Hello,

We build ready-to-fly model aircraft and sell them through specialist dealers. Their club racers want a small quadcopter that they fly through goggles, bought complete except for the battery. Please design us an FPV racing quadcopter, 200 mm from motor to motor on the diagonal. We expect to sell 2,000 a year.

It has to go in our dealers' carrying case, which has a pocket 270 mm square and 75 mm deep, with the propellers on and the battery off. Without battery it should weigh no more than 300 g. Pilots bring an 11.1 V pack of up to 120 g with an XT30 plug, and hold it on with a 15 mm strap. With the heaviest pack, full thrust should be at least two and a half times the flying weight.

The camera must be of the 19 mm micro width, and its view must set anywhere from level to 35 degrees up with one small key. The picture goes to ordinary 5.8 GHz goggles over at least 200 m and is also recorded on board. There must be a 25 mW setting for countries that demand it. Dealers stock SMA antennas and propellers with a 5 mm bore, so both must fit.

Races are flown in dry weather over grass and dust, and everybody crashes. A pilot should be able to replace a broken arm at the field in 15 minutes, without soldering. Dealers want as few different spares as possible.

Our works cost should stay under 110 euros, so that it can sell at about 220. We machine small parts and assemble by hand with a team of four. Our sheet-cutting room is open to the electronics benches, so nothing that makes conductive dust can be cut there.

Kind regards,
Product manager

---

**What four propellers must lift**

I allow 260 g for the craft, and with the 120 g pack it flies at 0.38 kg, or 3.7 N. Two and a half times that is 9.3 N, so each rotor owes 2.3 N with all four at full throttle.

The diagonal of 200 mm puts neighbouring motors 141.4 mm apart. Five-inch propellers, 127 mm across, would sweep 268.4 mm and leave 0.8 mm a side in the 270 mm pocket, with 14 mm between discs. Four-inch ones sweep 102.4 mm over the tips. The square comes to 244 mm and the discs stay 39 mm apart. I take three blades, to get more thrust from the smaller disc.

A gearbox would let the motor be smaller, but it adds wearing teeth in dust and a spare for the dealer. So each propeller sits directly on an outrunner with a 20 x 8 mm stator wound for 2300 rpm per volt. On 11.1 V that is 25,500 rpm unloaded. I estimate 3.3 N at 20,500 rpm and 10 A, still to be tested. One ampere gives 60 / (2π x 2300) = 4.15 mN m, so full throttle needs 0.042 N m against 0.050 lasting (12 A) and 0.075 peak (18 A). The 300 g limit leaves 40 g in hand, or 10 g a motor, so I keep to this size.

The XT30 decides the rest. It bears 30 A in a burst and 15 A lasting, while four motors could draw 40 A. A shunt on the speed controller measures the pack's current and the flight controller takes the throttle back. That leaves 7.5 A and an estimated 2.7 N each: 10.8 / 3.7 = 2.9 times the flying weight.

**Motors that can be built by hand**

The air gap is 0.25 mm, so everything that sets it must run true. The base is turned from 7075 aluminium, with both bearing seats and the stator's seat cut in one chucking. A casting would need the same cuts afterwards. Two 3 x 8 x 3 mm shielded bearings stand 10.6 mm apart, centre to centre. A 10 N sideways knock at the propeller hub puts 10 x 21.2 / 10.6 = 20 N on the upper one.

The rotor is an aluminium bell pressed on a hardened stainless shaft, and a steel ring that carries fourteen magnets. The ring lies outside the magnets: at 25,500 rpm each 0.28 g magnet pushes outward with about 22 N, and the ring takes that directly. Fingers on the bell space the magnets, so no jig is needed. Thrust pulls the rotor upward, and a brass washer and a clip under the base hold it. The 6 mm clip turns free in a 7 mm hole in the arm. The shaft ends in an M5 stud, so stock propellers fit.

The propellers are moulded in polycarbonate, two of each hand. At 4,000 a year of each, two moulds pay, and a tough plastic bends where a brittle one would shatter.

**A frame that expects to break**

One sheet cut as a complete X would be light, but one broken arm would scrap the frame. It also takes a blank about 168 mm square, 280 cm², where four separate arms of about 92 x 22 mm take 81 cm². Separate arms win on cost and on repair, and one pattern serves all four corners.

For the sheet, carbon would be much stiffer, but its dust conducts and the cutting room is open to the electronics. It also costs more. I choose phenolic laminate, routed without tooling: 4 mm for the arms, 2 mm for the two centre plates, 1.5 mm for the top and side plates.

An arm is 7 mm wide and stands 62 mm free of the plates. The weakest section is at the outer bolt hole, where 6.8 mm of the 10 mm root is left. Full thrust gives 3.3 x 66.5 = 219 N mm there on a section modulus of 6.8 x 4² / 6 = 18.1 mm³, or 12 MPa. The hole's edge about doubles that to 24 MPa, a quarter of the laminate's 100 MPa, so strength in flight is ample. Stiffness is the price: with a modulus of 7 GPa the tip rises about 1 mm, and with 36 g of motor and propeller on it the arm swings at roughly 50 Hz. The control loop has to be tuned round that. At 100 MPa the arm breaks under 27 N at the motor, seven times the flying weight, or under about half that if the hole's edge governs. It is the part meant to go first.

Two M3 bolts hold each arm between the centre plates, in nuts pressed into the upper one. To change an arm the pilot takes out those two bolts and four motor screws, all from below, and draws the arm outward. The motor stays on its wires.

The battery hangs under the lower plate. All twelve screws there are countersunk and stand 0.25 mm proud, so a 2.5 mm rubber pad keeps the pack 2.25 mm off them. The strap passes through two 16 mm slots.

**Boards and a camera under one lid**

Four separate speed controllers would sit in good air on the arms, but they are wider than a 7 mm arm and need eight heavy supply leads. I use one four-channel board, with the flight controller and a bought transmitter and recorder above it, on M2 screws on a 20 mm square. The flight controller floats in silicone grommets. The screws end at 33.5 mm from the floor. Standoffs 30 mm long on the lower plate put the top plate's underside at 34.5 mm, 1 mm above them.

The standoffs are turned from 5 mm aluminium hexagon. Next to the camera plates their corners clear by 0.3 mm at any angle, and 5.5 mm bar would leave almost nothing.

The camera hangs between two side plates 19 mm apart, on one M2 screw a side. Tilted 40 degrees up, its case just passes under the top plate, and the lens rises through a fork in the plate's nose. Level, the top of the case would stand 9.5 mm above the pivot, at 36.8 mm, and hit the prongs. So each side plate has a slot running 8 mm down and forward at 45 degrees. It lowers the pivot by 5.7 mm, and the level case then clears by 3.4 mm.

The antenna is a short circularly polarised element in a moulded ABS shell, on an SMA socket in the top plate. Its top is 65 mm from the floor. A 50 mm stick there would reach 86 mm and miss the pocket.

**Wires, and the order of building**

Three wires a motor run in braid above each arm and under the speed controller to its pads. The battery leads leave at the rear, with a 220 µF capacitor across them, bedded in epoxy. The receiver lies under the camera. Its unshielded 31 mm of aerial stands out from the right side on a cable tie's tail, clear of the boards and between the discs. The camera's lead has a loop, so that the camera can slide and tilt. The receiver's plug has four ways and the 5 V sockets three, so it cannot go into the wrong one.

Motors are built aside and screwed to their arms. The arms are bolted between the plates, then come standoffs, receiver and boards. Camera and side plates stand in their slots as one unit. The antenna's lead is long enough to plug in while the top plate lies beside the frame. The propellers go on last, after each motor's direction has been checked.

**Against the email**

- 200 mm diagonal: met. Pocket: met, at 244 mm square and 65 mm high in 270 and 75 mm.
- Mass: not shown yet. I aim at 245 g, and even the 260 g allowed above is under 300 g, but the masses of all pieces still have to be added up.
- Thrust with a 120 g pack: 2.9 times the weight by estimate, in bursts at 30 A; to be tested.
- XT30, 15 mm strap, SMA, 5 mm bore and 19 mm camera: met.
- View from level to 35 degrees up with one key: met, at 20 down to 40 up. The low angles need the camera slid down first.
- Recording and the 25 mW setting: met. Picture over 200 m: to be tested.
- Arm change: no soldering, met; 15 minutes, to be tested. A burnt-out motor does need soldering.
- Few spares: met for the arms, with one pattern; propellers need two hands.
- No conductive dust from sheet cutting: met.
- 110 euros: not costed. Phenolic sheet, one arm pattern and bought stators serve it, but parts and hours must be priced before release.
- Hand assembly by four: not shown. 2,000 a year means 8,000 motors and 112,000 magnets, so a first build has to be timed.

Some weak spots stay open. The arms are flexible, and if the control loop can't be kept steady with their 50 Hz swing, they must be made thicker or wider. The plug, not the motors, limits full thrust. The speed controller sheds about 2 W at 15 A and needs the air of flight, so it must not run long on the bench. A pilot may forget that, and an overheated board on an unfused pack can start a fire. So each channel's processor on that board must read its own temperature and take its motor's power back from 100 °C on, down to nothing at 120 °C. This isn't in the model yet. A hot board will then cost thrust, and in the air it could bring the craft down. This limit must have worked in still air before any quadcopter is sold; that is still to be tested. The boards are open, which suits dry weather only, and the bearings have shields, not seals; if they run rough in a dust test, sealed ones must replace them. There is no switch or fuse: the motors stop on disarming, on loss of signal or when the battery is unplugged. With the limit, heat will stop them too, but only until the board cools, so the pilot must disarm before he touches the craft.

design.py (build123d, millimetres) builds the pieces and their assembly, and ends with product, the parts list, where each made piece names the folder of its shop programs. Its other words: bodies: what moves as one, the first standing still; joins: how the copies of a body hold; joints: a tree, each at 0 in the pose drawn; after: joints that move first; holds_by: the pair that keeps a setting, or hand, or load; flexible: thin and springy; stops: copies that meet at the end of a range; cables: drawn only; order: each copy with the way it comes from, and how far; show: about six seconds of the product at work; in_place: wound, tied or threaded where it sits; yearly: how many are made in a year; spec: the ratings, loads, sizes and flows of such a product; turn: leaves its place by turning; drives: what moves each axis; tools: tool points with their payload; balances: it walks, flies, swims or balances. Part 1 of 2:

FILE: design.py
import math

from build123d import *


UP, DOWN = (Align.CENTER, Align.CENTER, Align.MIN), (Align.CENTER, Align.CENTER, Align.MAX)
SIDES, FLIP = (1, -1), Rot(180, 0, 0)

# Fasteners: ISO 7380 button heads, self-clinching nuts, ISO 273 fine clearance holes. Screws in metal go in with medium threadlocker
M3, M3_CLEAR, M2, M2_CLEAR = 3, 3.2, 2, 2.2
M5, M5_PITCH, M3_PITCH, M2_PITCH = 5, 0.8, 0.5, 0.4
BUTTON_D, BUTTON_H = 5.7, 1.65
SUNK_D, SUNK_H, COUNTERSINK = 5.5, 1.65, 5.8  # ISO 14581: every head over the battery is sunk in the lower plate
SUNK_PROUD = SUNK_H - (COUNTERSINK - M3) / 2
ARM_BOLT_L, POST_SCREW_L = 10, 6
SPRING_WASHER = (3.6, 6.2, 0.8)  # DIN 127 B: it locks a motor screw and keeps its end off the winding
PRESS_NUT_D, PRESS_NUT_H, PRESS_NUT_HOLE, PRESS_NUT_SHANK = 6.3, 1.5, 4.2, 0.9

REACH = 100
ARM_ANGLES = (225, 315, 45, 135)  # front right, front left, rear left, rear right
ARM_T, PLATE_T, THIN_T = 4, 2, 1.5
STANDOFF_L, STANDOFF_AF, STANDOFF_HEX, STANDOFF_WAIST, STANDOFF_CONE = 30, 5, 6.5, 4, 1.5
STANDOFF_THREAD = 5.5
BATTERY_PAD, BATTERY_PAD_R = (16, 58, 2.5), 3  # grips and cushions the battery from nose to tail
Z_LOWER = BATTERY_PAD[2]
Z_ARM = Z_LOWER + PLATE_T
Z_MOTOR = Z_ARM + ARM_T
Z_DECK = Z_MOTOR + PLATE_T
Z_TOP = Z_ARM + STANDOFF_L
ARM_W, ARM_ROOT, ARM_BOLTS = 7, 19.5, (25.5, 33.5)
ROOT_W, ROOT_TAPER = 10, (34.5, 38.5)  # between the plates the arm widens round its bolts
MOTOR_PAD = [(-18.5, ARM_W / 2, 18), (-7.5, 11.2, 2.5), (0, 8, 10), (8.6, 11.2, 1.5), (12, 7.5, 1.5)]  # corners from the motor's axis: along, across, radius
PAD_HOLLOW = (8.8, 0, 9)
MOTOR_PCD, CLIP_HOLE = 16, 7  # four M3 on a 16 mm circle
LOBE_END, LOBE_W, LOBE_R, WAIST_R = 38, 11, 4, 23.5
WIRE_SLOT_X, WIRE_SLOT_W, WIRE_SLOT_ARC = 12, 2.5, 17
STRAP_SLOT_X, STRAP_SLOT = 13.5, (16, 2.5)  # for the 15 mm strap that the pilot fits with the battery
FRONT_POST, REAR_POST = (14.2, -28), (9, 32)  # the front hexagons clear the side plates by 0.3 at any angle
POSTS = [(s * x, y) for x, y in (FRONT_POST, REAR_POST) for s in SIDES]
NOSE_Y, TAIL_Y, TAIL_X = -37.5, 36, 12.5
TAIL = [(TAIL_X, TAIL_Y, 3.5), (5.3, TAIL_Y, 3), (4.5, 30, 3)]  # two ears round the rear standoffs
LOWER_NOSE, LOWER_CHEEK_X = (13.5, NOSE_Y, 1.5), 18
TOP_FORK_X, TOP_FORK_Y, TOP_PRONG_X, TOP_SHOULDER, TOP_NECK = 7.5, -29.7, 12.6, (19.5, -24, 2), (TAIL_X, -6, 75)
TOP_SLOT, TOP_SLOT_Y = (34, 3.6), 0.5
ANTENNA_Y, SMA_HOLE = 24.7, 6.5

# Camera side plates, drawn in y and z
CAMERA_W = 19  # the micro camera standard
SIDE_BACK = -26
SIDE_NOSE = [(-43, Z_ARM + 17.5, 25), (-43, Z_ARM + 5.8, 9)]
LOWER_TAB, REAR_TAB, FRONT_TAB = (-34.5, -29.5), (-31, -28), (NOSE_Y, -36)
TAB_PLAY, TAB_END_PLAY, TAB_R, TAB_RELIEF = 0.2, 0.7, 0.55, (1.3, 0.8)  # reliefs let the tabs seat
PIVOT = (-33.7, Z_ARM + 22.8)
SLIDE, SLIDE_ANGLE = 8, 45
TILT, TILT_LOW = 40, -20
SPARE_PIVOT, SPARE_ARC_R, SPARE_ARC = (-35.5, Z_ARM + 14.5), 8, (-90, 40)  # hole and curved slot for a larger camera

# Motor, size 2008; heights from the top of the arm
BASE_D, BASE_H, FOOT_H, SPOKE_W = 24.8, 3.3, 0.9, 5.2
BASE_GROOVE = (1.7, 2.2, 0.25)  # from, to, depth
BASE_WINDOW, WINDOW_R, LEAD_GAP = (6.2, 11.2), 1.1, 7.5
COLUMN_D, COLUMN_H, COLUMN_STEP_D, COLUMN_BORE = 10, 13.6, 11.5, 7
BEARING_BORE, BEARING_D, BEARING_W, BEARING_RACE = 3, 8, 3, 4.3  # MR83ZZ
BEARING_SEAT = BEARING_D - 0.01  # N7
STATOR_D, STATOR_H, STATOR_Z, SLOTS, POLES = 20, 8, 5, 12, 14
YOKE_D, SHOE_D, TOOTH_W, SLOT_MOUTH = 12.4, 18.4, 2, 1.2  # laminations of 0.2, six turns a tooth, in delta
COIL_R, COIL_W, COIL_END = (6.4, 9), (3.1, 4.4), 1.3
LEAD_R, LEAD_Z = 8.5, 2.1
AIR_GAP, MAGNET_ARC, GLUE = 0.25, 21, 0.02
RING_D, RING_BORE, RING_Z, RING_H = 25.2, 22.9, 3.7, 10.6
PRESS, RING_PRESS = 0.03, 0.05  # interference of the bell on its shaft, and in its ring
BELL_Z = RING_Z + RING_H
SPIGOT_H, SPIGOT_BORE = 2.5, 21.3
FINGER_W, MAGNET_TOP = 0.8, STATOR_Z + STATOR_H  # the spigot ends in fingers that space the magnets, which stop between them
BELL_RIM, BELL_CROWN, HUB_D, HUB_Z, SEAT_Z = 1, (6, 17.5), 10.5, 15.6, 19.3
VENTS, VENT_R, VENT_SPOKE, BELL_TURN = 6, (5.8, 9.7), 1.7, 15
SHAFT_SEAT, COLLAR_D, COLLAR_H, SHAFT_TOP, SHAFT_THREAD = 5.5, 7, 1, 33, 8.5
SHAFT_HOLLOW = (2, 4)
SHIM, END_PLAY = (3.1, 4.5, 0.3), 0.1
CLIP_GROOVE, CLIP_D, CLIP_T, GROOVE_W, SHAFT_TAIL = 2.3, 6, 0.6, 0.65, 2  # DIN 6799 2.3
EDGE = 0.3  # lead-in chamfers

# Propeller 4052, three blades: the chord's pitch is 100 at three quarters of the radius, and the camber brings it to about 130
PROP_HUB_D, PROP_HUB_H, PROP_BORE, DRAFT = 13, 6.7, 5.1, 0.6
LEAN = math.tan(math.radians(DRAFT))
PROP_POCKET = (1.8, 4.5, 4.5)  # diameter, radius, depth
BLADE = [  # station; leading edge y, z; trailing edge y, z; thickness; camber
    (4.5, 3.9, 5.5, -3.5, 1.3, 2.4, 0.2),
    (9, 6.1, 7.0, -6.2, 0.8, 2.1, 0.5),
    (14, 7.4, 8.5, -7.4, 0.6, 1.8, 0.7),
    (21, 7.6, 9.0, -7.6, 1.0, 1.7, 0.8),
    (29, 7.1, 8.8, -7.3, 1.7, 1.6, 0.7),
    (37, 6.2, 8.2, -6.7, 2.6, 1.5, 0.6),
    (43, 5.2, 7.6, -6.2, 3.2, 1.5, 0.5),
    (46.5, 4.2, 7.2, -5.9, 3.5, 1.4, 0.4),
    (48.7, 2.4, 6.5, -5.9, 3.5, 1.4, 0.3),
    (50, -1.2, 5.1, -6.1, 3.4, 1.3, 0.1),
    (50.8, -4.6, 3.9, -6.3, 3.3, 1.1, 0),
]  # the outer sections are a little thick, so that they fill in the mould
AIRFOIL = [(0.07, 0.62), (0.25, 0.92), (0.5, 1), (0.73, 0.92), (0.89, 0.7), (0.97, 0.32)]  # shares of the chord and of the thickness; the trailing edge runs out to a radius of 0.1
CREST = 0.4  # where the camber is highest, as a share of the chord
ROOT_R = 0.5
BLADE_ANGLES = (89, 207, 35, 122)
HANDS = (1, -1, 1, -1)  # 1 turns anticlockwise from above
NUT_AF, NUT_FLANGE, NUT_HEX_H, NUT_H, NUT_CROWN = 8, (11, 1.2), 5, 7, 7.6
NUT_INSERT = (6.6, 1.7)

# Board stack, M2 on a 20 mm square
STACK, STACK_SCREW, SPACER_AF = 20, 25, 4
STACK_POSTS = [(sx * STACK / 2, sy * STACK / 2) for sx in SIDES for sy in SIDES]
SPACER_LOW, SPACER_HIGH = 5, 4
SPACER_D = 3.5  # the lowest spacers are round, to clear the MOSFETs, and tapped, to hold the screws in the upper plate
STACK_ACCESS = 4  # a stack screw comes out through the lower plate
GROMMET_D, GROMMET_HOLE, GROMMET_BORE, GROMMET_LIP = 4.5, 3, 2.1, 1.5  # the flight controller floats in silicone
STACK_NUT = (1.6, 2.2)  # heights of the hexagon and over the insert
BOARD_W, BOARD_R, ESC_W, ESC_T, BOARD_T = 27, 3.5, 29.6, 2, 1
ESC_TAB = (20, 19.5)  # width and rear edge of the battery tab
MOTOR_PAD_X, MOTOR_PAD_Y, MOTOR_PAD_HOLE = 13.45, (8.5, 5.1, 1.7), 1.3
BATTERY_PIN, BATTERY_HOLE = (4, 16), 2.6
Z_ESC = Z_DECK + SPACER_LOW
Z_FC = Z_ESC + ESC_T + SPACER_HIGH + GROMMET_LIP
Z_VTX = Z_FC + BOARD_T + GROMMET_LIP + SPACER_HIGH
PIN_PITCH, SOCKET_DEPTH, SOCKET_H, PLUG_IN, PLUG_OUT, PLUG_H = 1, 4.25, 2.9, 3, 1.5, 1.8  # JST SH
MOUTH_Y = BOARD_W / 2 - 0.7
HARNESS_X, CAMERA_SOCKET_X, VIDEO_SOCKET_X, RADIO_SOCKET_Y = -3, 5, 4, 3
COAX_SOCKET, COAX_SEAT, COAX_AXIS, COAX_TAIL = (-3, 10), 0.3, 1.3, 3.5  # U.FL, on top of the transmitter
CAPACITOR, CAPACITOR_AT, CAPACITOR_LEG, CAPACITOR_HOLE = (6.3, 11), (21.5, Z_ARM + 4), (1.25, 18, 0.6), 0.8
LEG_BEND, LEG_CRANK, LEG_SLEEVE_D = 0.9, (Z_DECK + 1.5, Z_ESC - 1.2), 1.2  # the sleeved legs are cranked 2 mm clear of the upper plate
CAPACITOR_BED = (7, 8, 3)  # adhesive that fixes the can to the lower plate and insulates it
RECEIVER, RECEIVER_Y, TAPE_T = (15, 11, 2.6), -28, 0.6
TIE, TIE_HEAD, TIE_TAIL = (2.5, 1), (3.6, 4.7, 5), 38  # a cable tie's tail holds the receiver's aerial out from the right side
AERIAL_L, AERIAL_SLEEVE = 31, (4, 1.6)  # a quarter wave at 2.4 GHz

# Camera, with z along its view and the origin on its pivot
CASE_FACE, CASE_BACK, CASE_WALL, CASE_R = -1.3, -8, 1.2, 1.5
LUG_W, LUG_X, INSERT = 6, 6.4, (3, 3)  # a brass insert in each lug takes the clamping screw
LENS_M, LENS_BOSS_D, LENS_BOSS = 8, 10.4, (-4, 0.5)  # M8 x 0.5 lens mount
LENS_D, LENS_HEAD, GLASS_R, LOCK_RING = 12.5, (5.7, 9.7), 4, (10.6, 4)
CASE_SCREW, CASE_BOSS_D, CASE_PILOT = 7.2, 3.6, (1.3, 5)
CAMERA_SOCKET = (4, 3)

# Antenna, heights from the top of the top plate
SMA_D, SMA_AF, SMA_PITCH, SMA_TOP = 6.35, 8, 0.706, 7.5  # SMA, 1/4-36
SMA_WASHER, SMA_NUT_H, SMA_FLANGE_H, SMA_TAIL = (9, 0.6), 1.8, 2, (3.2, 6)
PLUG_Z, NECK_Z, NECK_D, CUP_Z, CUP_D = 3.6, 6.4, 11.8, 15.6, 20.6
BAND_Z, BAND_D, SEAM_Z, CAP_D, CAP_Z, DOME = 20.2, 21.2, 22.8, 21.6, 27.8, 1.4
ANTENNA_GROOVE = (0.3, 0.5)  # depth and half width of the two lines round the antenna
SHELL_WALL, CAP_LIP, SHELL_PLAY = 1.3, 1.5, 0.1
DISC_D, DISC_Z = 16.5, (CUP_Z + SHELL_WALL, 21.5, 25)  # pagoda element

# Leads
WIRE_D, WIRE_PITCH, BATTERY_WIRE_D, SIGNAL_D, COAX_D = 1.5, 1.6, 3, 0.8, 1.13
SLEEVE_FROM, SLEEVE_TO, SLEEVE_Z = 87, 26, 6.3  # along the arm, and its height at the inner end
SLEEVE_SWING = {-1: 4.8, 1: 6.5}  # toward the middle, on the front and rear arms
SHRINK, SHRINK_L, SLEEVE, SLEEVE_L = (5.3, 2.1), 5, (6.6, 4), 56
XT30, XT30_PINS, PLUG_SHRINK = (10.2, 5.2, 13), 5, (3.7, 6)
XT30_AT, XT30_TURN, XT30_DROOP, XT30_ROLL = (23, 44, 12.2), 26, 37, -45  # it hangs on its leads behind the left rear arm


def polar(along, across, angle):
    """A point given along and across a line from the origin."""
    c, s = math.cos(math.radians(angle)), math.sin(math.radians(angle))
    return along * c - across * s, along * s + across * c


def outline(corners):
    """A face through corners (x, y, radius)."""
    with BuildSketch() as face:
        Polygon(*[c[:2] for c in corners], align=None)
        for x, y, radius in corners:
            if radius:
                fillet(face.vertices().sort_by_distance((x, y, 0))[0], radius)
    return face.sketch


def both_sides(half):
    """The corners of an outline that is symmetric about x = 0."""
    return half + [(-x, y, r) for x, y, r in reversed(half)]


def turned(profile):
    """The section (radius, z) of a round piece."""
    with BuildSketch(Plane.XZ) as section:
        Polygon(*profile, align=None)
    return section.sketch


def hexagon(across_flats, z=0):
    with BuildSketch(Plane.XY.offset(z)) as section:
        RegularPolygon(across_flats / 2, 6, major_radius=False, rotation=30)
    return section.sketch


def lobe(angle):
    """The end of a centre plate over one arm's root."""
    return [(*polar(LOBE_END, s * LOBE_W / 2, angle), LOBE_R) for s in (-1, 1)]


WAIST = LOBE_W / math.sqrt(2)
WAIST_X = WAIST + WAIST_R * (math.sqrt(2) - 1)
BOLTS = [polar(u, 0, a) for a in ARM_ANGLES for u in ARM_BOLTS]
MOTOR_HOLES = [polar(MOTOR_PCD / 2, 0, a) for a in ARM_ANGLES]
SIDE_X = (CAMERA_W + THIN_T) / 2


def tab_slots(tab):
    with BuildSketch() as slots:
        with Locations(*[(s * SIDE_X, sum(tab) / 2) for s in SIDES]):
            RectangleRounded(THIN_T + TAB_PLAY, tab[1] - tab[0] + TAB_END_PLAY, TAB_R)
    return slots.sketch


# Frame
def make_arm():
    half = [(ARM_ROOT, ROOT_W / 2, 2), (ROOT_TAPER[0], ROOT_W / 2, 4), (ROOT_TAPER[1], ARM_W / 2, 6), *[(REACH + u, v, r) for u, v, r in MOTOR_PAD]]
    corners = [(u, -v, r) for u, v, r in half] + [(REACH + PAD_HOLLOW[0], *PAD_HOLLOW[1:])] + half[::-1]
    with BuildPart() as arm:
        extrude(outline(corners), ARM_T)
        with Locations(*[(u, 0) for u in ARM_BOLTS], *[(REACH + x, y) for x, y in MOTOR_HOLES]):
            Hole(M3_CLEAR / 2)
        with Locations((REACH, 0)):
            Hole(CLIP_HOLE / 2)
    return arm.part


def make_lower_plate():
    half = [LOWER_NOSE, (LOWER_CHEEK_X, FRONT_POST[1] - 1.5, 2), (LOWER_CHEEK_X, -LOWER_CHEEK_X - WAIST, 1.1),
            *lobe(-45), (WAIST, 0, WAIST_R), *lobe(45), (TAIL_X, TAIL_X + WAIST, 3), *TAIL]  # the tail is like the top plate's
    with BuildPart() as plate:
        extrude(outline(both_sides(half)), PLATE_T)
        with BuildSketch():
            with Locations(*[(s * STRAP_SLOT_X, 0) for s in SIDES]):
                SlotOverall(*STRAP_SLOT, rotation=90)
        extrude(amount=PLATE_T, mode=Mode.SUBTRACT)
        extrude(tab_slots(LOWER_TAB), PLATE_T, mode=Mode.SUBTRACT)
        with Locations(*STACK_POSTS):
            Hole(STACK_ACCESS / 2)
        with Locations(*[Pos(*at) * FLIP for at in BOLTS + POSTS]):
            CounterSinkHole(M3_CLEAR / 2, COUNTERSINK / 2, counter_sink_angle=90)
    return plate.part


def make_upper_plate():
    corners = [c for a in range(0, 360, 90) for c in [(*polar(WAIST, 0, a), WAIST_R), *lobe(a + 45)]]
    centre = WAIST_X + WAIST_R
    with BuildPart() as plate:
        extrude(outline(corners), PLATE_T)
        for s in SIDES:  # slots that follow the waist
            with BuildSketch():
                with BuildLine(mode=Mode.PRIVATE) as path:
                    CenterArc((s * centre, 0), centre - WIRE_SLOT_X, 90 + s * 90 - WIRE_SLOT_ARC, 2 * WIRE_SLOT_ARC)
                SlotArc(path.wire(), WIRE_SLOT_W)
            extrude(amount=PLATE_T, both=True, mode=Mode.SUBTRACT)
        with Locations(*BOLTS):
            Hole(PRESS_NUT_HOLE / 2)
        with Locations(*STACK_POSTS):
            Hole(M2_CLEAR / 2)
    return plate.part


def make_top_plate():
    inner, outer = [SIDE_X + s * (THIN_T + TAB_PLAY) / 2 for s in (-1, 1)]
    notch = FRONT_TAB[1] + TAB_END_PLAY / 2
    half = [(TOP_FORK_X, TOP_FORK_Y, 1.5), (TOP_FORK_X, NOSE_Y, 0.5), (inner, NOSE_Y, 0), (inner, notch, TAB_R), (outer, notch, TAB_R),
            (outer, NOSE_Y, 0), (TOP_PRONG_X, NOSE_Y, 0.5), TOP_SHOULDER, TOP_NECK, *TAIL]
    with BuildPart() as plate:
        extrude(outline(both_sides(half)), THIN_T)
        with BuildSketch():
            with Locations((0, TOP_SLOT_Y)):
                SlotOverall(*TOP_SLOT, rotation=90)
        extrude(amount=THIN_T, mode=Mode.SUBTRACT)
        extrude(tab_slots(REAR_TAB), THIN_T, mode=Mode.SUBTRACT)
        with Locations(*POSTS):
            Hole(M3_CLEAR / 2)
        with Locations((0, ANTENNA_Y)):
            Hole(SMA_HOLE / 2)
    return plate.part


def make_side_plate():
    """Lies flat: its x is the craft's y, its y the craft's z."""
    wide, deep = TAB_RELIEF

    def flank(y, z, way, height, side):
        """One side of a tab, from the shoulder through its relief to the tip."""
        return [(y + side * wide, z, 0), (y + side * wide, z - way * deep, TAB_R), (y, z - way * deep, TAB_R), (y, z + way * height, 0)]

    corners = [(NOSE_Y + 0.5, Z_ARM, 0), *flank(LOWER_TAB[0], Z_ARM, -1, PLATE_T - 0.1, -1), *flank(LOWER_TAB[1], Z_ARM, -1, PLATE_T - 0.1, 1)[::-1],
               (SIDE_BACK, Z_ARM, 0), (SIDE_BACK, Z_TOP, 0), *flank(REAR_TAB[1], Z_TOP, 1, THIN_T, 1), *flank(REAR_TAB[0], Z_TOP, 1, THIN_T, -1)[::-1],
               *flank(FRONT_TAB[1], Z_TOP, 1, THIN_T, 1), (FRONT_TAB[0], Z_TOP + THIN_T, 0), (FRONT_TAB[0], Z_TOP, 0), *SIDE_NOSE]
    slot_end = Vector(PIVOT) + Vector(polar(SLIDE, 0, 180 + SLIDE_ANGLE))
    with BuildPart() as plate:
        extrude(outline(corners), THIN_T)
        with BuildSketch():
            SlotCenterPoint((Vector(PIVOT) + slot_end) / 2, slot_end, M2_CLEAR)
            with BuildLine(mode=Mode.PRIVATE) as path:
                CenterArc(SPARE_PIVOT, SPARE_ARC_R, *SPARE_ARC)
            SlotArc(path.wire(), M2_CLEAR)
        extrude(amount=THIN_T, both=True, mode=Mode.SUBTRACT)
        with Locations(SPARE_PIVOT):
            Hole(M2_CLEAR / 2)
    return plate.part


def make_standoff():
    corner, waist = STANDOFF_AF / math.sqrt(3) + 0.1, STANDOFF_WAIST / 2
    half = [(0, 0), (corner - 0.4, 0), (corner, 0.4), (corner, STANDOFF_HEX), (waist, STANDOFF_HEX + STANDOFF_CONE)]
    with BuildPart() as standoff:
        revolve(turned(half + [(r, STANDOFF_L - z) for r, z in reversed(half)]), Axis.Z)
        extrude(hexagon(STANDOFF_AF).rotate(Axis.Z, 30), STANDOFF_L, mode=Mode.INTERSECT)
        for end in (Plane.XY.offset(STANDOFF_L), -Plane.XY):
            with Locations(end):
                Hole(M3 / 2, STANDOFF_THREAD)
                Hole(2.5 / 2, STANDOFF_THREAD + 1)
    return standoff.part


def make_battery_pad():
    with BuildPart() as pad:
        with BuildSketch():
            RectangleRounded(*BATTERY_PAD[:2], BATTERY_PAD_R)
        extrude(amount=BATTERY_PAD[2])
    return pad.part


# Motor
def between_spokes(inner, outer, count, spoke, radius):
    """The opening on +x between two of count spokes."""
    with BuildSketch() as window:
        Circle(outer)
        Circle(inner, mode=Mode.SUBTRACT)
        apex = spoke / 2 / math.sin(math.pi / count)
        Polygon((apex, 0), *[Vector(apex, 0) + Vector(polar(3 * outer, 0, s * 180 / count)) for s in (-1, 1)], align=None, mode=Mode.INTERSECT)
        fillet(window.vertices(), radius)
    return window.sketch


def base_window():
    return between_spokes(*BASE_WINDOW, 4, SPOKE_W, WINDOW_R)


def base_relief():
    return between_spokes(BASE_WINDOW[0], BASE_D / 2 + 3, 4, SPOKE_W, WINDOW_R)


def bell_vent():
    return between_spokes(*VENT_R, VENTS, VENT_SPOKE, WINDOW_R)


def magnet_seat():
    return between_spokes(SPIGOT_BORE / 2 - WINDOW_R - 0.1, RING_BORE / 2 + WINDOW_R + 0.1, POLES, FINGER_W, WINDOW_R)


def make_motor_base():
    """The leads leave toward -x."""
    rim, (low, high, deep), seat, bore = BASE_D / 2, BASE_GROOVE, BEARING_SEAT / 2, COLUMN_BORE / 2
    profile = [(seat + 0.2, 0), (rim, 0), (rim, low), (rim - deep, low), (rim - deep, high), (rim, high), (rim, BASE_H),
               (COLUMN_STEP_D / 2, BASE_H), (COLUMN_STEP_D / 2, STATOR_Z), (COLUMN_D / 2 - GLUE, STATOR_Z),
               (COLUMN_D / 2 - GLUE, COLUMN_H - EDGE), (COLUMN_D / 2 - GLUE - EDGE, COLUMN_H), (seat + 0.2, COLUMN_H), (seat, COLUMN_H - 0.2),
               (seat, COLUMN_H - BEARING_W), (bore, COLUMN_H - BEARING_W), (bore, BEARING_W), (seat, BEARING_W), (seat, 0.2)]
    window, relief = base_window(), base_relief()
    with BuildPart() as base:
        revolve(turned(profile), Axis.Z)
        for angle in range(0, 360, 90):
            extrude(window.rotate(Axis.Z, angle), BASE_H, mode=Mode.SUBTRACT)
            extrude(relief.rotate(Axis.Z, angle), FOOT_H, mode=Mode.SUBTRACT)
        with Locations((-rim, 0)):
            Box(2 * (rim - LEAD_R), LEAD_GAP, BASE_H, align=UP, mode=Mode.SUBTRACT)
        with Locations(*MOTOR_HOLES):
            Hole(M3 / 2)
    return base.part


def make_stator_core():
    with BuildPart() as core:
        with BuildSketch(Plane.XY.offset(STATOR_Z)):
            Circle(STATOR_D / 2)
            Circle(SHOE_D / 2, mode=Mode.SUBTRACT)
            with PolarLocations(STATOR_D / 2, SLOTS, 180 / SLOTS):
                Rectangle(3, SLOT_MOUTH, mode=Mode.SUBTRACT)
            Circle(YOKE_D / 2)
            with PolarLocations((YOKE_D + SHOE_D) / 4, SLOTS):
                Rectangle((SHOE_D - YOKE_D) / 2 + 0.4, TOOTH_W)
            Circle(COLUMN_D / 2, mode=Mode.SUBTRACT)
        extrude(amount=STATOR_H)
        chamfer(core.edges().filter_by(GeomType.CIRCLE).group_by(SortBy.RADIUS)[0], 0.2)
    return core.part


def make_winding():
    """Twelve coils, their links over the yoke, and the three soldered lead ends."""
    with BuildPart() as coil:
        for radius, width in zip(COIL_R, COIL_W):
            with BuildSketch(Plane.YZ.offset(radius)):
                with Locations((0, STATOR_Z + STATOR_H / 2)):
                    RectangleRounded(width, STATOR_H + 2 * COIL_END, COIL_END)
        loft()
        with Locations((0, 0, STATOR_Z)):
            Box(STATOR_D, TOOTH_W, STATOR_H, align=UP, mode=Mode.SUBTRACT)
    with BuildPart() as winding:
        with Locations((0, 0, STATOR_Z + STATOR_H)):
            Cylinder(COIL_R[0] + 0.4, 0.6, align=UP)
            Cylinder(COIL_R[0] - 0.6, 0.6, align=UP, mode=Mode.SUBTRACT)
        with PolarLocations(0, SLOTS):
            add(coil.part)
        with Locations((-LEAD_R + 0.9, 0, LEAD_Z - 0.9)):
            Box(1.8, 3 * WIRE_PITCH, STATOR_Z - COIL_END - LEAD_Z + 1.2, align=UP)
    return winding.part


def make_bearing_outer():
    race, outer = BEARING_RACE / 2 + 0.02, BEARING_D / 2
    with BuildPart() as ring:
        revolve(turned([(race, 0.2), (outer - 0.6, 0.2), (outer - 0.6, 0), (outer, 0), (outer, BEARING_W), (outer - 0.6, BEARING_W),
                        (outer - 0.6, BEARING_W - 0.2), (race, BEARING_W - 0.2)]), Axis.Z)
        chamfer(ring.edges().filter_by(GeomType.CIRCLE).group_by(SortBy.RADIUS)[-1], 0.15)
    return ring.part


def make_ring(bore, outside, height):
    """A plain washer or bearing ring."""
    with BuildPart() as ring:
        Cylinder(outside / 2, height, align=UP)
        Hole(bore / 2)
    return ring.part


def make_bell():
    spigot, rim, hub, bore = (RING_BORE + RING_PRESS) / 2, RING_D / 2, HUB_D / 2, SHAFT_SEAT / 2
    profile = [(bore + 0.2, HUB_Z), (hub, HUB_Z), (SPIGOT_BORE / 2, BELL_Z + 0.2), (SPIGOT_BORE / 2, BELL_Z - SPIGOT_H),
               (spigot - 0.2, BELL_Z - SPIGOT_H), (spigot, BELL_Z - SPIGOT_H + 0.2), (spigot, BELL_Z), (rim, BELL_Z),
               (rim, BELL_Z + BELL_RIM - 0.4), (rim - 0.4, BELL_Z + BELL_RIM), BELL_CROWN, (hub, BELL_CROWN[1] + 0.7),
               (hub, SEAT_Z - 0.2), (hub - 0.2, SEAT_Z), (bore, SEAT_Z), (bore, HUB_Z + 0.2)]
    vent, seat = bell_vent(), magnet_seat()
    with BuildPart() as bell:
        revolve(turned(profile), Axis.Z)
        for k in range(VENTS):
            extrude(vent.rotate(Axis.Z, k * 360 / VENTS), SEAT_Z, mode=Mode.SUBTRACT)
        for k in range(POLES):
            extrude(seat.rotate(Axis.Z, k * 360 / POLES), MAGNET_TOP, mode=Mode.SUBTRACT)
    return bell.part


def make_rotor_ring():
    bore, outer = RING_BORE / 2, RING_D / 2
    with BuildPart() as ring:
        revolve(turned([(bore, 0), (outer - 0.2, 0), (outer, 0.2), (outer, RING_H), (bore + 0.15, RING_H), (bore, RING_H - 0.15)]), Axis.Z)
    return ring.part


def make_magnet():
    """Magnetised radially; north and south alternate round the ring."""
    inner, outer = STATOR_D / 2 + AIR_GAP, RING_BORE / 2 - GLUE
    with BuildPart() as magnet:
        revolve(turned([(inner, 0), (outer, 0), (outer, STATOR_H), (inner, STATOR_H)]).rotate(Axis.Z, -MAGNET_ARC / 2), Axis.Z, MAGNET_ARC)
    return magnet.part


GROOVE_Z = -SHIM[2] - END_PLAY - CLIP_T


def make_shaft():
    journal, seat, stud = BEARING_BORE / 2, (SHAFT_SEAT + PRESS) / 2, M5 / 2
    profile = [(0, -SHAFT_TAIL), (journal - EDGE, -SHAFT_TAIL), (journal, EDGE - SHAFT_TAIL), (journal, GROOVE_Z), (CLIP_GROOVE / 2, GROOVE_Z),
               (CLIP_GROOVE / 2, GROOVE_Z + GROOVE_W), (journal, GROOVE_Z + GROOVE_W), (journal, COLUMN_H), (BEARING_RACE / 2, COLUMN_H),
               (BEARING_RACE / 2, HUB_Z - COLLAR_H), (COLLAR_D / 2, HUB_Z - COLLAR_H), (COLLAR_D / 2, HUB_Z), (seat, HUB_Z),
               (seat, SEAT_Z - 0.7), (stud, SEAT_Z - 0.2), (stud, SHAFT_TOP - 0.5), (stud - 0.5, SHAFT_TOP), (0, SHAFT_TOP)]
    with BuildPart() as shaft:
        revolve(turned(profile), Axis.Z)
        with Locations((0, 0, SHAFT_TOP)):
            Hole(SHAFT_HOLLOW[0] / 2, SHAFT_HOLLOW[1])
    return shaft.part


def make_clip():
    with BuildPart() as clip:
        with BuildSketch():
            Circle(CLIP_D / 2)
            Circle(CLIP_GROOVE / 2, mode=Mode.SUBTRACT)
            Polygon((0, -0.97), (0.7, -0.97), (3, -1.7), (3, 1.7), (0.7, 0.97), (0, 0.97), align=None, mode=Mode.SUBTRACT)
        extrude(amount=CLIP_T)
    return clip.part


# Propellers
def blade_line(row, hand):
    """Leading edge, crest and trailing edge of the blade's mean line at one station."""
    x, lead_y, lead_z, trail_y, trail_z, _, camber = row
    lead, trail = Vector(x, hand * lead_y, lead_z), Vector(x, hand * trail_y, trail_z)
    return lead, lead + (trail - lead) * CREST + Vector(0, 0, camber), trail


def blade_section(row, hand):
    """The blade's airfoil at one station: one smooth curve from the round nose to the thin trailing edge and back."""
    lead, crest, trail = blade_line(row, hand)
    upright = Vector(0, 0, (lead - trail).length / abs(lead.Y - trail.Y) / 2)
    mean = Edge.make_spline([lead, crest, trail])
    upper, lower = [[mean @ along + upright * side * row[5] * part for along, part in AIRFOIL] for side in SIDES]
    ring = [lead, *upper, trail, *lower[::-1]]
    return Face(Wire([Edge.make_spline(ring, periodic=True, parameters=list(range(len(ring) + 1)))]))


def make_propeller_cw():
    lean = PROP_HUB_H * LEAN
    pocket, radius, deep = PROP_POCKET
    with BuildPart() as blade:
        loft([blade_section(row, -1) for row in BLADE])
    with BuildPart() as propeller:
        Cone(PROP_HUB_D / 2, PROP_HUB_D / 2 - lean, PROP_HUB_H, align=UP)
        with PolarLocations(0, 3):
            add(blade.part)
        fillet(propeller.edges(Select.NEW), ROOT_R)
        with Locations(FLIP):
            CounterSinkHole(PROP_BORE / 2, PROP_BORE / 2 + EDGE, counter_sink_angle=90)
        with PolarLocations(radius, 6, 30):
            Cone(pocket / 2, pocket / 2 - lean, deep, align=UP, mode=Mode.SUBTRACT)
    return propeller.part


def make_propeller_ccw():
    clockwise = make_propeller_cw()
    with BuildPart() as propeller:
        add(clockwise)
        mirror(about=Plane.XZ, mode=Mode.REPLACE)
    return propeller.part


def make_prop_nut():
    flange, thick = NUT_FLANGE
    with BuildPart() as nut:
        extrude(hexagon(NUT_AF), NUT_HEX_H)
        revolve(turned([(0, 0), (flange / 2, 0), (flange / 2, thick - 0.4), (NUT_CROWN / 2, thick + 0.5), (NUT_CROWN / 2, NUT_H - 0.5),
                        (NUT_CROWN / 2 - 0.5, NUT_H), (0, NUT_H)]), Axis.Z)
        Hole(M5 / 2)
        with Locations((0, 0, NUT_HEX_H)):
            Cylinder(NUT_INSERT[0] / 2, NUT_INSERT[1], align=UP, mode=Mode.SUBTRACT)
            Cylinder(NUT_INSERT[0] / 2 - 0.2, NUT_H, align=UP, mode=Mode.SUBTRACT)  # the rolled lip keeps the insert
    return nut.part


# Boards and what plugs into them
def make_board(hole):
    with BuildPart() as board:
        with BuildSketch():
            RectangleRounded(BOARD_W, BOARD_W, BOARD_R)
        extrude(amount=BOARD_T)
        with Locations(*STACK_POSTS):
            Hole(hole / 2)
    return board.part


def make_flight_controller():
    return make_board(GROMMET_HOLE)


MOTOR_PADS = [(sx * MOTOR_PAD_X, sy * y) for sx in SIDES for sy in SIDES for y in MOTOR_PAD_Y]


def make_speed_controller():
    edge, (tab, rear) = BOARD_W / 2, ESC_TAB
    with BuildPart() as board:
        extrude(outline(both_sides([(ESC_W / 2, -edge, BOARD_R), (ESC_W / 2, edge, BOARD_R), (tab / 2, edge, 1), (tab / 2, rear, 1.5)])), ESC_T)
        with Locations(*STACK_POSTS):
            Hole(M2_CLEAR / 2)
        with Locations(*MOTOR_PADS):
            Hole(MOTOR_PAD_HOLE / 2)
        with Locations(*[(s * BATTERY_PIN[0], BATTERY_PIN[1]) for s in SIDES]):
            Hole(BATTERY_HOLE / 2)
        with Locations(*[(s * CAPACITOR_LEG[0], CAPACITOR_LEG[1]) for s in SIDES]):
            Hole(CAPACITOR_HOLE / 2)
    return board.part


def make_transmitter():
    with BuildPart() as board:
        add(make_board(M2_CLEAR))
        with Locations((*COAX_SOCKET, BOARD_T)):
            Cylinder(1, 1.2, align=UP)  # U.FL socket
        with Locations((-9.5, 0, BOARD_T)):
            Box(6, 6, 0.9, align=UP)  # recorder's processor
    return board.part


def make_transmitter_shield():
    with BuildPart() as shield:
        Box(13, 17, 2, align=UP)
        fillet(shield.edges().filter_by(Axis.Z), 0.8)
        chamfer(shield.edges().group_by(Axis.Z)[-1], 0.3)
    return shield.part


def make_card_slot():
    with BuildPart() as slot:
        Box(14, 12.5, 1.5, align=DOWN)
        with Locations((-1.5, 0, -0.75)):
            Box(11, 11.2, 0.9, mode=Mode.SUBTRACT)  # for a microSD card
    return slot.part


def make_channel_button():
    with BuildPart() as button:
        Box(2.2, 4, 1.5, align=UP)
        with Locations((1.4, 0, 0.75)):
            Box(0.8, 1.6, 0.8)
    return button.part


def make_coax_plug():
    with BuildPart() as plug:
        Cylinder(1.4, 2, align=UP)
        with Locations((0, 0, COAX_AXIS)):
            Box(1.6, COAX_TAIL, 1.4, align=(Align.CENTER, Align.MIN, Align.CENTER))
        Cylinder(1, 0.9, align=UP, mode=Mode.SUBTRACT)
    return plug.part


def plug_nose(pins, grip=0):
    """The keyed section of a plug, on the mouth of its socket."""
    with BuildSketch(Plane.XZ) as section:
        with Locations((0, SOCKET_H / 2)):
            Rectangle(pins * PIN_PITCH + 0.6 + grip, PLUG_H + grip)
        with Locations((0, SOCKET_H / 2 - 0.4)):
            Rectangle(pins * PIN_PITCH + 1.2, 0.6)
    return section.sketch


def make_socket(pins):
    """Side-entry socket: it stands on z = 0, and its mouth at y = 0 faces -y."""
    with BuildPart() as socket:
        Box(pins * PIN_PITCH + 2, SOCKET_DEPTH, SOCKET_H, align=(Align.CENTER, Align.MIN, Align.MIN))
        extrude(plug_nose(pins), PLUG_IN, dir=(0, 1, 0), mode=Mode.SUBTRACT)
    return socket.part


def make_plug(pins):
    with BuildPart() as plug:
        with Locations((0, 0, SOCKET_H / 2)):
            Box(pins * PIN_PITCH + 2, PLUG_OUT, SOCKET_H - 0.5, align=(Align.CENTER, Align.MAX, Align.CENTER))
        extrude(plug_nose(pins, 0.04), PLUG_IN, dir=(0, 1, 0))
    return plug.part


def make_spacer():
    with BuildPart() as spacer:
        extrude(hexagon(SPACER_AF), SPACER_HIGH)
        Hole(M2 / 2)
    return spacer.part


def make_grommet():
    """Its groove takes the board, from z = 0 up."""
    bore, groove, lip = GROMMET_BORE / 2, GROMMET_HOLE / 2, GROMMET_D / 2
    half = [(bore, -GROMMET_LIP), (lip - 0.5, -GROMMET_LIP), (lip, 0.5 - GROMMET_LIP), (lip, 0), (groove, 0)]
    with BuildPart() as grommet:
        revolve(turned(half + [(r, BOARD_T - z) for r, z in reversed(half)]), Axis.Z)
    return grommet.part


def capacitor_leg(diameter, top):
    """A rod along a leg of the capacitor, from the bung up to the height top."""
    (bung, axis), (low, high) = CAPACITOR_AT, LEG_CRANK
    knee, hole = -LEG_BEND - 0.3, CAPACITOR_LEG[1] - bung
    with BuildPart() as leg:
        with BuildLine(Plane.YZ):
            FilletPolyline((0, 0), (knee, 0), (knee, low - axis), (hole, high - axis), (hole, top - axis), radius=LEG_BEND)
        with BuildSketch(Plane.XZ):
            Circle(diameter / 2)
        sweep()
    return leg.part


def make_capacitor():
    """Lies along +y from its bung, with its legs bent up through the battery tab."""
    (diameter, length), (x, _, wire) = CAPACITOR, CAPACITOR_LEG
    leg = capacitor_leg(wire, Z_ESC + ESC_T + 0.5)
    with BuildPart() as capacitor:
        with BuildSketch(Plane.XZ):
            Circle(diameter / 2)
        extrude(amount=-length)
        fillet(capacitor.edges(), 0.5)
        with Locations(*[(s * x, 0) for s in SIDES]):
            add(leg)
    return capacitor.part


def make_leg_sleeve():
    outside, bore = capacitor_leg(LEG_SLEEVE_D, Z_ESC), capacitor_leg(CAPACITOR_LEG[2], Z_ESC)
    with BuildPart() as sleeve:
        add(outside)
        add(bore, mode=Mode.SUBTRACT)
    return sleeve.part


def make_capacitor_bed():
    with BuildPart() as bed:
        Box(*CAPACITOR_BED, align=(Align.CENTER, Align.MIN, Align.MIN))
        fillet(bed.edges().filter_by(Axis.Z), 1.5)
        with BuildSketch(Plane.XZ):
            with Locations((0, CAPACITOR_AT[1] - Z_ARM)):
                Circle(CAPACITOR[0] / 2)
        extrude(amount=-CAPACITOR_BED[1], mode=Mode.SUBTRACT)
    return bed.part


TIE_END = -WAIST_X - TIE_HEAD[0] - TIE_TAIL


def make_aerial_tie():
    """Drawn tight through the upper plate's right slot and round its edge; z = 0 is the top of the plate."""
    (wide, thick), edge = TIE, -WAIST_X - 0.1
    strip = -edge - WIRE_SLOT_X - WIRE_SLOT_W / 2
    with BuildPart() as tie:
        with BuildSketch(Plane.XZ):
            with Locations((edge + strip / 2, -PLATE_T / 2)):
                RectangleRounded(strip + 2 * thick, PLATE_T + 2 * thick, thick)
                Rectangle(strip, PLATE_T, mode=Mode.SUBTRACT)
        extrude(amount=wide / 2, both=True)
        with BuildSketch(Plane.YZ.offset(edge)):
            with Locations((0, thick / 2)):
                RectangleRounded(*TIE_HEAD[1:], thick)
        extrude(amount=-TIE_HEAD[0])
        with BuildSketch(Plane.YZ.offset(TIE_END)):
            with Locations((0, thick / 2)):
                SlotOverall(wide, thick)
        extrude(amount=TIE_TAIL)
    return tie.part


def make_receiver():
    with BuildPart() as receiver:
        Box(*RECEIVER, align=UP)
        fillet(receiver.edges().filter_by(Axis.X), 0.8)
    return receiver.part


def make_tape():
    with BuildPart() as tape:
        Box(RECEIVER[0] - 2, RECEIVER[1] - 2, TAPE_T, align=UP)
    return tape.part


def make_battery_plug():
    """Lies on z = 0; its leads enter at x = 0. As on every XT30, the square side (+y) is plus and the rounded side is minus."""
    wide, high, long = XT30
    with BuildPart() as plug:
        section = outline([(-wide / 2, 0, 2), (wide / 2, 0, 0.5), (wide / 2, high, 0.5), (-wide / 2, high, 2)])
        extrude(Plane.YZ * section, long)
        shroud = outline([(0.7 - wide / 2, 0.7, 1.4), (wide / 2 - 0.7, 0.7, 0.3), (wide / 2 - 0.7, high - 0.7, 0.3), (0.7 - wide / 2, high - 0.7, 1.4)])
        extrude(Plane.YZ.offset(long) * shroud, -6, mode=Mode.SUBTRACT)
        with BuildSketch(Plane.YZ.offset(long - 6)):
            with Locations(*[(s * XT30_PINS / 2, high / 2) for s in SIDES]):
                Circle(1)
        extrude(amount=5)
        with Locations(*[(x, 0, high) for x in (1.5, 3, 4.5)]):
            Box(0.7, wide - 3, 0.6, mode=Mode.SUBTRACT)  # grip
    return plug.part


def make_sleeve(size, length):
    """A flattened tube along z. The braid's end is drawn down into the shrink tube, which grips it"""
    with BuildPart() as sleeve:
        with BuildSketch():
            SlotOverall(*size)
            SlotOverall(size[0] - 0.6, size[1] - 0.6, mode=Mode.SUBTRACT)
        extrude(amount=length)
    return sleeve.part


# Camera
CASE_SCREWS = [(sx * CASE_SCREW, sy * CASE_SCREW) for sx in SIDES for sy in SIDES]


def case_outside():
    """The camera case as a solid lump."""
    face = CAMERA_W / 2 - (CASE_FACE - CASE_BACK) * LEAN
    with BuildPart() as lugs:
        with BuildSketch(Plane.XY.offset(CASE_FACE)):
            with Locations(*[(s * (LUG_X + face) / 2, 0) for s in SIDES]):
                Rectangle(face - LUG_X, 2 * LUG_W)
        extrude(amount=LUG_W, taper=DRAFT)
        with BuildSketch(Plane.YZ):
            Circle(LUG_W / 2)
            Rectangle(LUG_W, LUG_W, align=(Align.CENTER, Align.MAX))
        extrude(amount=CAMERA_W, both=True, mode=Mode.INTERSECT)
    with BuildPart() as case:
        with BuildSketch(Plane.XY.offset(CASE_BACK)):
            RectangleRounded(CAMERA_W, CAMERA_W, CASE_R)
        extrude(amount=CASE_FACE - CASE_BACK, taper=DRAFT)
        with Locations((0, 0, CASE_FACE)):
            Cone(LENS_BOSS_D / 2, LENS_BOSS_D / 2 - 0.05, LENS_BOSS[1] - CASE_FACE, align=UP)
        add(lugs.part)
    return case.part


def case_inside():
    """The room in the camera case, with the screws' pilot holes."""
    floor = CASE_FACE - CASE_WALL
    with BuildPart() as room:
        for z in (CASE_BACK, floor):
            lean = (z - CASE_BACK) * LEAN
            with BuildSketch(Plane.XY.offset(z)):
                Rectangle(*[CAMERA_W - 2 * (CASE_WALL + lean)] * 2)
                with Locations(*[(x + math.copysign(1, x), y + math.copysign(1, y)) for x, y in CASE_SCREWS]):
                    RectangleRounded(*[CASE_BOSS_D + 2 + 2 * lean] * 2, CASE_BOSS_D / 2, mode=Mode.SUBTRACT)
        loft(ruled=True)
        with Locations((0, 0, LENS_BOSS[0])):
            Cone(LENS_BOSS_D / 2 - 0.05, LENS_BOSS_D / 2, floor - LENS_BOSS[0], align=UP, mode=Mode.SUBTRACT)
        with Locations(*[(x, y, CASE_BACK) for x, y in CASE_SCREWS]):
            Cylinder(CASE_PILOT[0] / 2, CASE_PILOT[1], align=UP)
    return room.part


def make_camera_case():
    outside, inside = case_outside(), case_inside()
    with BuildPart() as case:
        add(outside)
        add(inside, mode=Mode.SUBTRACT)
        Hole(LENS_M / 2)
        with Locations(*[Plane.YZ.offset(s * (LUG_X + CAMERA_W / 2) / 2) for s in SIDES]):
            Cylinder(INSERT[0] / 2, CAMERA_W / 2 - LUG_X + 0.2, mode=Mode.SUBTRACT)
    return case.part


def make_sensor_board():
    with BuildPart() as board:
        with BuildSketch(Plane.XY.offset(CASE_BACK)):
            RectangleRounded(CAMERA_W - 0.4, CAMERA_W - 0.4, CASE_R)
        extrude(amount=-BOARD_T)
        with Locations(*CASE_SCREWS):
            Hole(0.9, 2 * CAMERA_W)
        with Locations((0, 0, CASE_BACK)):
            Box(10, 9, 1.8, align=UP)  # 1/3 inch CCD
        with Locations((0, -3.5, CASE_BACK - BOARD_T)):
            Box(6, 6, 0.9, align=DOWN)  # signal processor
    return board.part


def make_lens():
    (back, front), barrel, head = LENS_HEAD, LENS_M / 2, LENS_D / 2
    with BuildPart() as lens:
        revolve(turned([(0, LENS_BOSS[0] + 0.3), (barrel, LENS_BOSS[0] + 0.3), (barrel, back - 0.6), (head, back), (head, front - 0.5), (head - 0.5, front),
                        (head - 1.3, front), (GLASS_R, front - 0.5), (GLASS_R, front - 0.8), (GLASS_R + 0.4, front - 0.8), (GLASS_R + 0.4, front - 1.4), (0, front - 1.4)]), Axis.Z)
    return lens.part


def make_front_glass():
    radius, top = GLASS_R, LENS_HEAD[1]
    with BuildPart() as glass:
        with BuildSketch(Plane.XZ):
            with BuildLine():
                Polyline((0, top + 0.2), (0, top - 1.4), (radius + 0.4, top - 1.4), (radius + 0.4, top - 0.8), (radius, top - 0.8), (radius, top - 0.5))
                TangentArc((0, top + 0.2), (radius, top - 0.5), tangent=(1, 0))
            make_face()
        revolve(axis=Axis.Z)
    return glass.part


def make_lock_ring():
    diameter, height = LOCK_RING
    with BuildPart() as ring:
        add(make_ring(LENS_M, diameter, height))
        with PolarLocations(diameter / 2, 16):
            Cylinder(0.35, height, align=UP, mode=Mode.SUBTRACT)
    return ring.part


# Antenna
def make_antenna_socket():
    with BuildPart() as socket:
        extrude(hexagon(SMA_AF, -THIN_T), -SMA_FLANGE_H)
        with Locations((0, 0, -THIN_T)):
            Cylinder(SMA_D / 2, THIN_T + SMA_TOP, align=UP)
            Cylinder(SMA_TAIL[0] / 2, SMA_TAIL[1], align=DOWN)
        chamfer(socket.edges().group_by(Axis.Z)[-1], 0.4)
        with Locations((0, 0, SMA_TOP)):
            Hole(2.3, 1.9)
    return socket.part


def make_antenna_plug():
    """The SMA plug, with the rigid line that carries the discs."""
    with BuildPart() as plug:
        extrude(hexagon(SMA_AF, PLUG_Z), CUP_Z - PLUG_Z - 3)
        with Locations((0, 0, PLUG_Z)):
            Cylinder(1.8, DISC_Z[-1] + BOARD_T - PLUG_Z, align=UP)
            Cylinder(SMA_D / 2, SMA_TOP - PLUG_Z, align=UP, mode=Mode.SUBTRACT)
    return plug.part


CUP_BORE = CUP_D - 2 * SHELL_WALL


def antenna_body_outside():
    neck, cup, band, (deep, half) = NECK_D / 2, CUP_D / 2, BAND_D / 2, ANTENNA_GROOVE
    with BuildPart() as body:
        revolve(turned([(0, NECK_Z), (neck - 0.6, NECK_Z), (neck - 0.15, NECK_Z + 0.5), (neck, CUP_Z - 0.5), (neck + 0.5, CUP_Z), (cup - 0.9, CUP_Z),
                        (cup - 0.1, CUP_Z + 0.8), (cup, BAND_Z - half), (cup - deep, BAND_Z), (band, BAND_Z + half),
                        (band, SEAM_Z - half), (band - deep, SEAM_Z), (0, SEAM_Z)]), Axis.Z)
    return body.part


def antenna_body_inside():
    floor = CUP_Z + SHELL_WALL
    with BuildPart() as room:
        revolve(turned([(0, floor), (CUP_BORE / 2 - 0.5, floor), (CUP_BORE / 2 - 0.1, floor + 0.4), (CUP_BORE / 2, SEAM_Z - CAP_LIP - 0.2),
                        (CUP_BORE / 2 + 0.6, SEAM_Z - CAP_LIP - 0.2), (CUP_BORE / 2 + 0.6, SEAM_Z), (0, SEAM_Z)]), Axis.Z)
        extrude(hexagon(SMA_AF + 2 * SHELL_PLAY, NECK_Z), floor - NECK_Z, taper=-DRAFT)  # keys the body to the plug
    return room.part


def make_antenna_body():
    outside, inside = antenna_body_outside(), antenna_body_inside()
    with BuildPart() as body:
        add(outside)
        add(inside, mode=Mode.SUBTRACT)
    return body.part


def dome(radius, low, shoulder, top, edge):
    """A drafted drum with a domed top."""
    upper = radius - (shoulder - low) * LEAN
    with BuildPart() as drum:
        with BuildSketch(Plane.XZ) as section:
            with BuildLine():
                Polyline((0, top), (0, low), (radius, low), (upper, shoulder))
                TangentArc((0, top), (upper, shoulder), tangent=(1, 0))
            make_face()
            fillet(section.vertices().sort_by_distance((upper, shoulder, 0))[0], edge)
        revolve(axis=Axis.Z)
    return drum.part


def antenna_cap_outside():
    drum = dome(CAP_D / 2, SEAM_Z, CAP_Z, CAP_Z + DOME, 1.2)
    with BuildPart() as cap:
        add(drum)
        with Locations((0, 0, SEAM_Z)):
            Cylinder(CUP_BORE / 2 + 0.6 - SHELL_PLAY, CAP_LIP, align=DOWN)
    return cap.part


def antenna_cap_inside():
    return dome(CUP_BORE / 2 - 0.5, SEAM_Z - CAP_LIP, CAP_Z - SHELL_WALL + 0.4, CAP_Z + DOME - SHELL_WALL, 0.5)


def make_antenna_cap():
    outside, inside = antenna_cap_outside(), antenna_cap_inside()
    with BuildPart() as cap:
        add(outside)
        add(inside, mode=Mode.SUBTRACT)
    return cap.part

# Standard fasteners: a screw's head bears on z = 0
def make_screw(size, length, head, height, rim, drive):
    """A domed head with a hexagon socket of that size, or with a cross recess if drive is 0."""
    with BuildPart() as screw:
        with BuildSketch(Plane.XZ):
            with BuildLine():
                Polyline((0.27 * head, height), (0, height), (0, -length), (0.38 * size, -length), (size / 2, 0.12 * size - length),
                         (size / 2, 0), (head / 2, 0), (head / 2, rim))
                RadiusArc((head / 2, rim), (0.27 * head, height), -0.6 * head)
            make_face()
        revolve(axis=Axis.Z)
        if drive:
            extrude(hexagon(drive, height), -0.6 * height, mode=Mode.SUBTRACT)
        else:
            with Locations((0, 0, height)), PolarLocations(0, 2, angular_range=180):
                Box(0.5 * head, 0.12 * head, 0.6 * height, align=DOWN, mode=Mode.SUBTRACT)
    return screw.part


def make_button_screw(length):
    return make_screw(M3, length, BUTTON_D, BUTTON_H, 0.25, 2)


def make_sunk_screw(length):
    """The top of its head lies at z = 0."""
    cone = (SUNK_D - M3) / 2
    with BuildPart() as screw:
        revolve(turned([(0, 0), (0, -length), (M3 / 2 - EDGE, -length), (M3 / 2, EDGE - length), (M3 / 2, -SUNK_H), (SUNK_D / 2, cone - SUNK_H), (SUNK_D / 2, 0)]), Axis.Z)
        with BuildSketch():  # hexalobular socket, size 10
            Circle(1.4)
            with PolarLocations(1.55, 6):
                Circle(0.55, mode=Mode.SUBTRACT)
        extrude(amount=-0.8, mode=Mode.SUBTRACT)
    return screw.part


def make_cap_screw(length):
    with BuildPart() as screw:
        Cylinder(1.9, 2, align=UP)
        chamfer(screw.edges().group_by(Axis.Z)[-1], 0.2)
        Cylinder(M2 / 2, length, align=DOWN)
        extrude(hexagon(1.5, 2), -1.1, mode=Mode.SUBTRACT)
    return screw.part


def make_spring_washer():
    """Drawn flat, as it lies under a tight screw."""
    bore, outside, thick = SPRING_WASHER
    with BuildPart() as washer:
        add(make_ring(bore, outside, thick))
        with Locations(Location((outside / 2, 0, thick / 2), (30, 0, 0))):
            Box(outside / 2, 0.25, 4 * thick, mode=Mode.SUBTRACT)
    return washer.part


def make_nut(size, across_flats, height):
    with BuildPart() as nut:
        Cylinder(0.58 * across_flats, height, align=UP)
        chamfer(nut.edges().filter_by(GeomType.CIRCLE), 0.06 * across_flats)
        extrude(hexagon(across_flats), height, mode=Mode.INTERSECT)
        Hole(size / 2)
    return nut.part


def make_insert():
    with BuildPart() as insert:
        Cylinder(INSERT[0] / 2, INSERT[1], align=DOWN)
        Hole(M2 / 2)
    return insert.part


def make_stack_nut():
    hexagon_h, height = STACK_NUT
    with BuildPart() as nut:
        add(make_nut(M2, SPACER_AF, hexagon_h))
        with Locations((0, 0, hexagon_h)):
            Cone(SPACER_AF / 2 - 0.1, SPACER_AF / 2 - 0.4, height - hexagon_h, align=UP)
        Hole(M2 / 2)
    return nut.part


def make_press_nut():
    with BuildPart() as nut:
        Cylinder(PRESS_NUT_D / 2, PRESS_NUT_H, align=UP)
        chamfer(nut.edges().group_by(Axis.Z)[-1], 0.3)
        Cylinder(PRESS_NUT_HOLE / 2, PRESS_NUT_SHANK, align=DOWN)
        Hole(M3 / 2)
    return nut.part


# Places
AXES = [polar(REACH, 0, a) for a in ARM_ANGLES]
STATORS = [Pos(*at, Z_MOTOR) * Rot(0, 0, a) for at, a in zip(AXES, ARM_ANGLES)]
ROTORS = [Pos(*at, Z_MOTOR) * Rot(0, 0, a) for at, a in zip(AXES, BLADE_ANGLES)]
BEARING_Z = (0, COLUMN_H - BEARING_W)
CAMERA = Pos(0, *PIVOT) * Rot(90 - TILT, 0, 0)
ANTENNA = Pos(0, ANTENNA_Y, Z_TOP + THIN_T)
BATTERY_PLUG = Pos(*XT30_AT) * Rot(0, 0, XT30_TURN) * Rot(0, XT30_DROOP, 0) * Rot(XT30_ROLL, 0, 0) * Pos(0, 0, -XT30[1] / 2)
PLUG_LEADS = [BATTERY_PLUG * Pos(0, -s * XT30_PINS / 2, XT30[1] / 2) for s in SIDES]
COAX_PLUG = Pos(*COAX_SOCKET, Z_VTX + BOARD_T + COAX_SEAT)
AERIAL = Plane.YZ.offset(TIE_END).location * Pos((TIE[0] + 0.6 - AERIAL_SLEEVE[0]) / 2, Z_DECK + TIE[1] / 2)
SEVEN_WAY = [Pos(HARNESS_X, -MOUTH_Y, z) for z in (Z_ESC + ESC_T, Z_FC + BOARD_T)]
FOUR_WAY = Pos(-MOUTH_Y, RADIO_SOCKET_Y, Z_FC) * Rot(0, 0, -90) * Rot(0, 180, 0)  # flight controller, to the receiver: its plug fits no 5 V socket
THREE_WAY = [
    Pos(CAMERA_SOCKET_X, -MOUTH_Y, Z_FC) * Rot(0, 180, 0),  # flight controller, to the camera
    Pos(VIDEO_SOCKET_X, MOUTH_Y, Z_FC + BOARD_T) * Rot(0, 0, 180),  # flight controller, to the transmitter
    Pos(VIDEO_SOCKET_X, MOUTH_Y, Z_VTX + BOARD_T) * Rot(0, 0, 180),  # transmitter
    CAMERA * Pos(*CAMERA_SOCKET, CASE_BACK - BOARD_T) * Rot(0, 0, 90) * Rot(0, 180, 0),  # camera
]
QUADRANTS = [(round(math.copysign(1, x)), round(math.copysign(1, y))) for x, y in AXES]


def on_arm(quadrant, along, inward, height):
    """A point over an arm; inward is toward the craft's centre line."""
    x, y = polar(along, inward, 45)
    return Vector(quadrant[0] * x, quadrant[1] * y, Z_MOTOR + height)


def sleeve_line(quadrant):
    start = on_arm(quadrant, SLEEVE_FROM, 0, LEAD_Z)
    way = (on_arm(quadrant, SLEEVE_TO, SLEEVE_SWING[quadrant[1]], SLEEVE_Z) - start).normalized()
    across = Vector(0, 0, 1).cross(way).normalized()
    return Plane(start, x_dir=across, z_dir=way).location


if __name__ == "__main__":
    arm, side_plate, standoff, press_nut = make_arm(), make_side_plate(), make_standoff(), make_press_nut()
    arm_bolt, floor_screw, motor_screw, frame_screw = make_sunk_screw(ARM_BOLT_L), make_sunk_screw(POST_SCREW_L), make_button_screw(8), make_button_screw(POST_SCREW_L)
    base, core, winding, bell, ring, magnet, shaft = make_motor_base(), make_stator_core(), make_winding(), make_bell(), make_rotor_ring(), make_magnet(), make_shaft()
    bearing_outer, bearing_inner = make_bearing_outer(), make_ring(BEARING_BORE, BEARING_RACE, BEARING_W)
    shim, clip, ccw, cw = make_ring(*SHIM), make_clip(), make_propeller_ccw(), make_propeller_cw()
    prop_nut, nut_insert = make_prop_nut(), make_ring(M5, *NUT_INSERT)
    shrink, sleeve = make_sleeve(SHRINK, SHRINK_L - 0.4), make_sleeve(SLEEVE, SLEEVE_L)
    stack_screw, stack_nut, grommet = make_cap_screw(STACK_SCREW), make_stack_nut(), make_grommet()
    low_spacer, high_spacer = make_ring(M2, SPACER_D, SPACER_LOW), make_spacer()
    socket_7, plug_7, socket_3, plug_3 = make_socket(7), make_plug(7), make_socket(3), make_plug(3)
    case_screw, camera_screw, disc = make_screw(1.7, 5, 3.2, 1.4, 0.65, 0), make_cap_screw(4), make_ring(3.6, DISC_D, BOARD_T)
    insert, spring_washer, leg_sleeve, plug_shrink = make_insert(), make_spring_washer(), make_leg_sleeve(), make_ring(BATTERY_WIRE_D, *PLUG_SHRINK)
    assembly = Compound(children=[
        Pos(0, 0, Z_LOWER) * make_lower_plate(),  # Lower plate-1
        Pos(0, 0, Z_MOTOR) * make_upper_plate(),  # Upper plate-1
        Pos(0, 0, Z_TOP) * make_top_plate(),  # Top plate-1
        make_battery_pad(),  # Battery pad-1
        *[Pos(0, 0, Z_ARM) * Rot(0, 0, a) * arm for a in ARM_ANGLES],  # Arm
        *[Plane.YZ.offset(s * SIDE_X - THIN_T / 2).location * side_plate for s in SIDES],  # Side plate
        *[Pos(*at, Z_ARM) * standoff for at in POSTS],  # Standoff
        *[Pos(*at, Z_DECK) * press_nut for at in BOLTS],  # Press nut
        *[Pos(*at, Z_LOWER - SUNK_PROUD) * FLIP * arm_bolt for at in BOLTS],  # Arm bolt
        *[Pos(*at, Z_LOWER - SUNK_PROUD) * FLIP * floor_screw for at in POSTS],  # Lower standoff screw
        *[Pos(*at, Z_TOP + THIN_T) * frame_screw for at in POSTS],  # Standoff screw
        *[place * base for place in STATORS],  # Motor base
        *[place * core for place in STATORS],  # Stator core
        *[place * winding for place in STATORS],  # Winding
        *[place * Pos(0, 0, z) * bearing_outer for place in STATORS for z in BEARING_Z],  # Bearing outer ring
        *[place * Pos(0, 0, z) * bearing_inner for place in ROTORS for z in BEARING_Z],  # Bearing inner ring
        *[place * Pos(*at, -ARM_T) * FLIP * spring_washer for place in STATORS for at in MOTOR_HOLES],  # Spring washer
        *[place * Pos(*at, -ARM_T - SPRING_WASHER[2]) * FLIP * motor_screw for place in STATORS for at in MOTOR_HOLES],  # Motor screw
        *[place * shaft for place in ROTORS],  # Shaft
        *[place * Rot(0, 0, BELL_TURN) * bell for place in ROTORS],  # Bell
        *[place * Pos(0, 0, RING_Z) * ring for place in ROTORS],  # Rotor ring
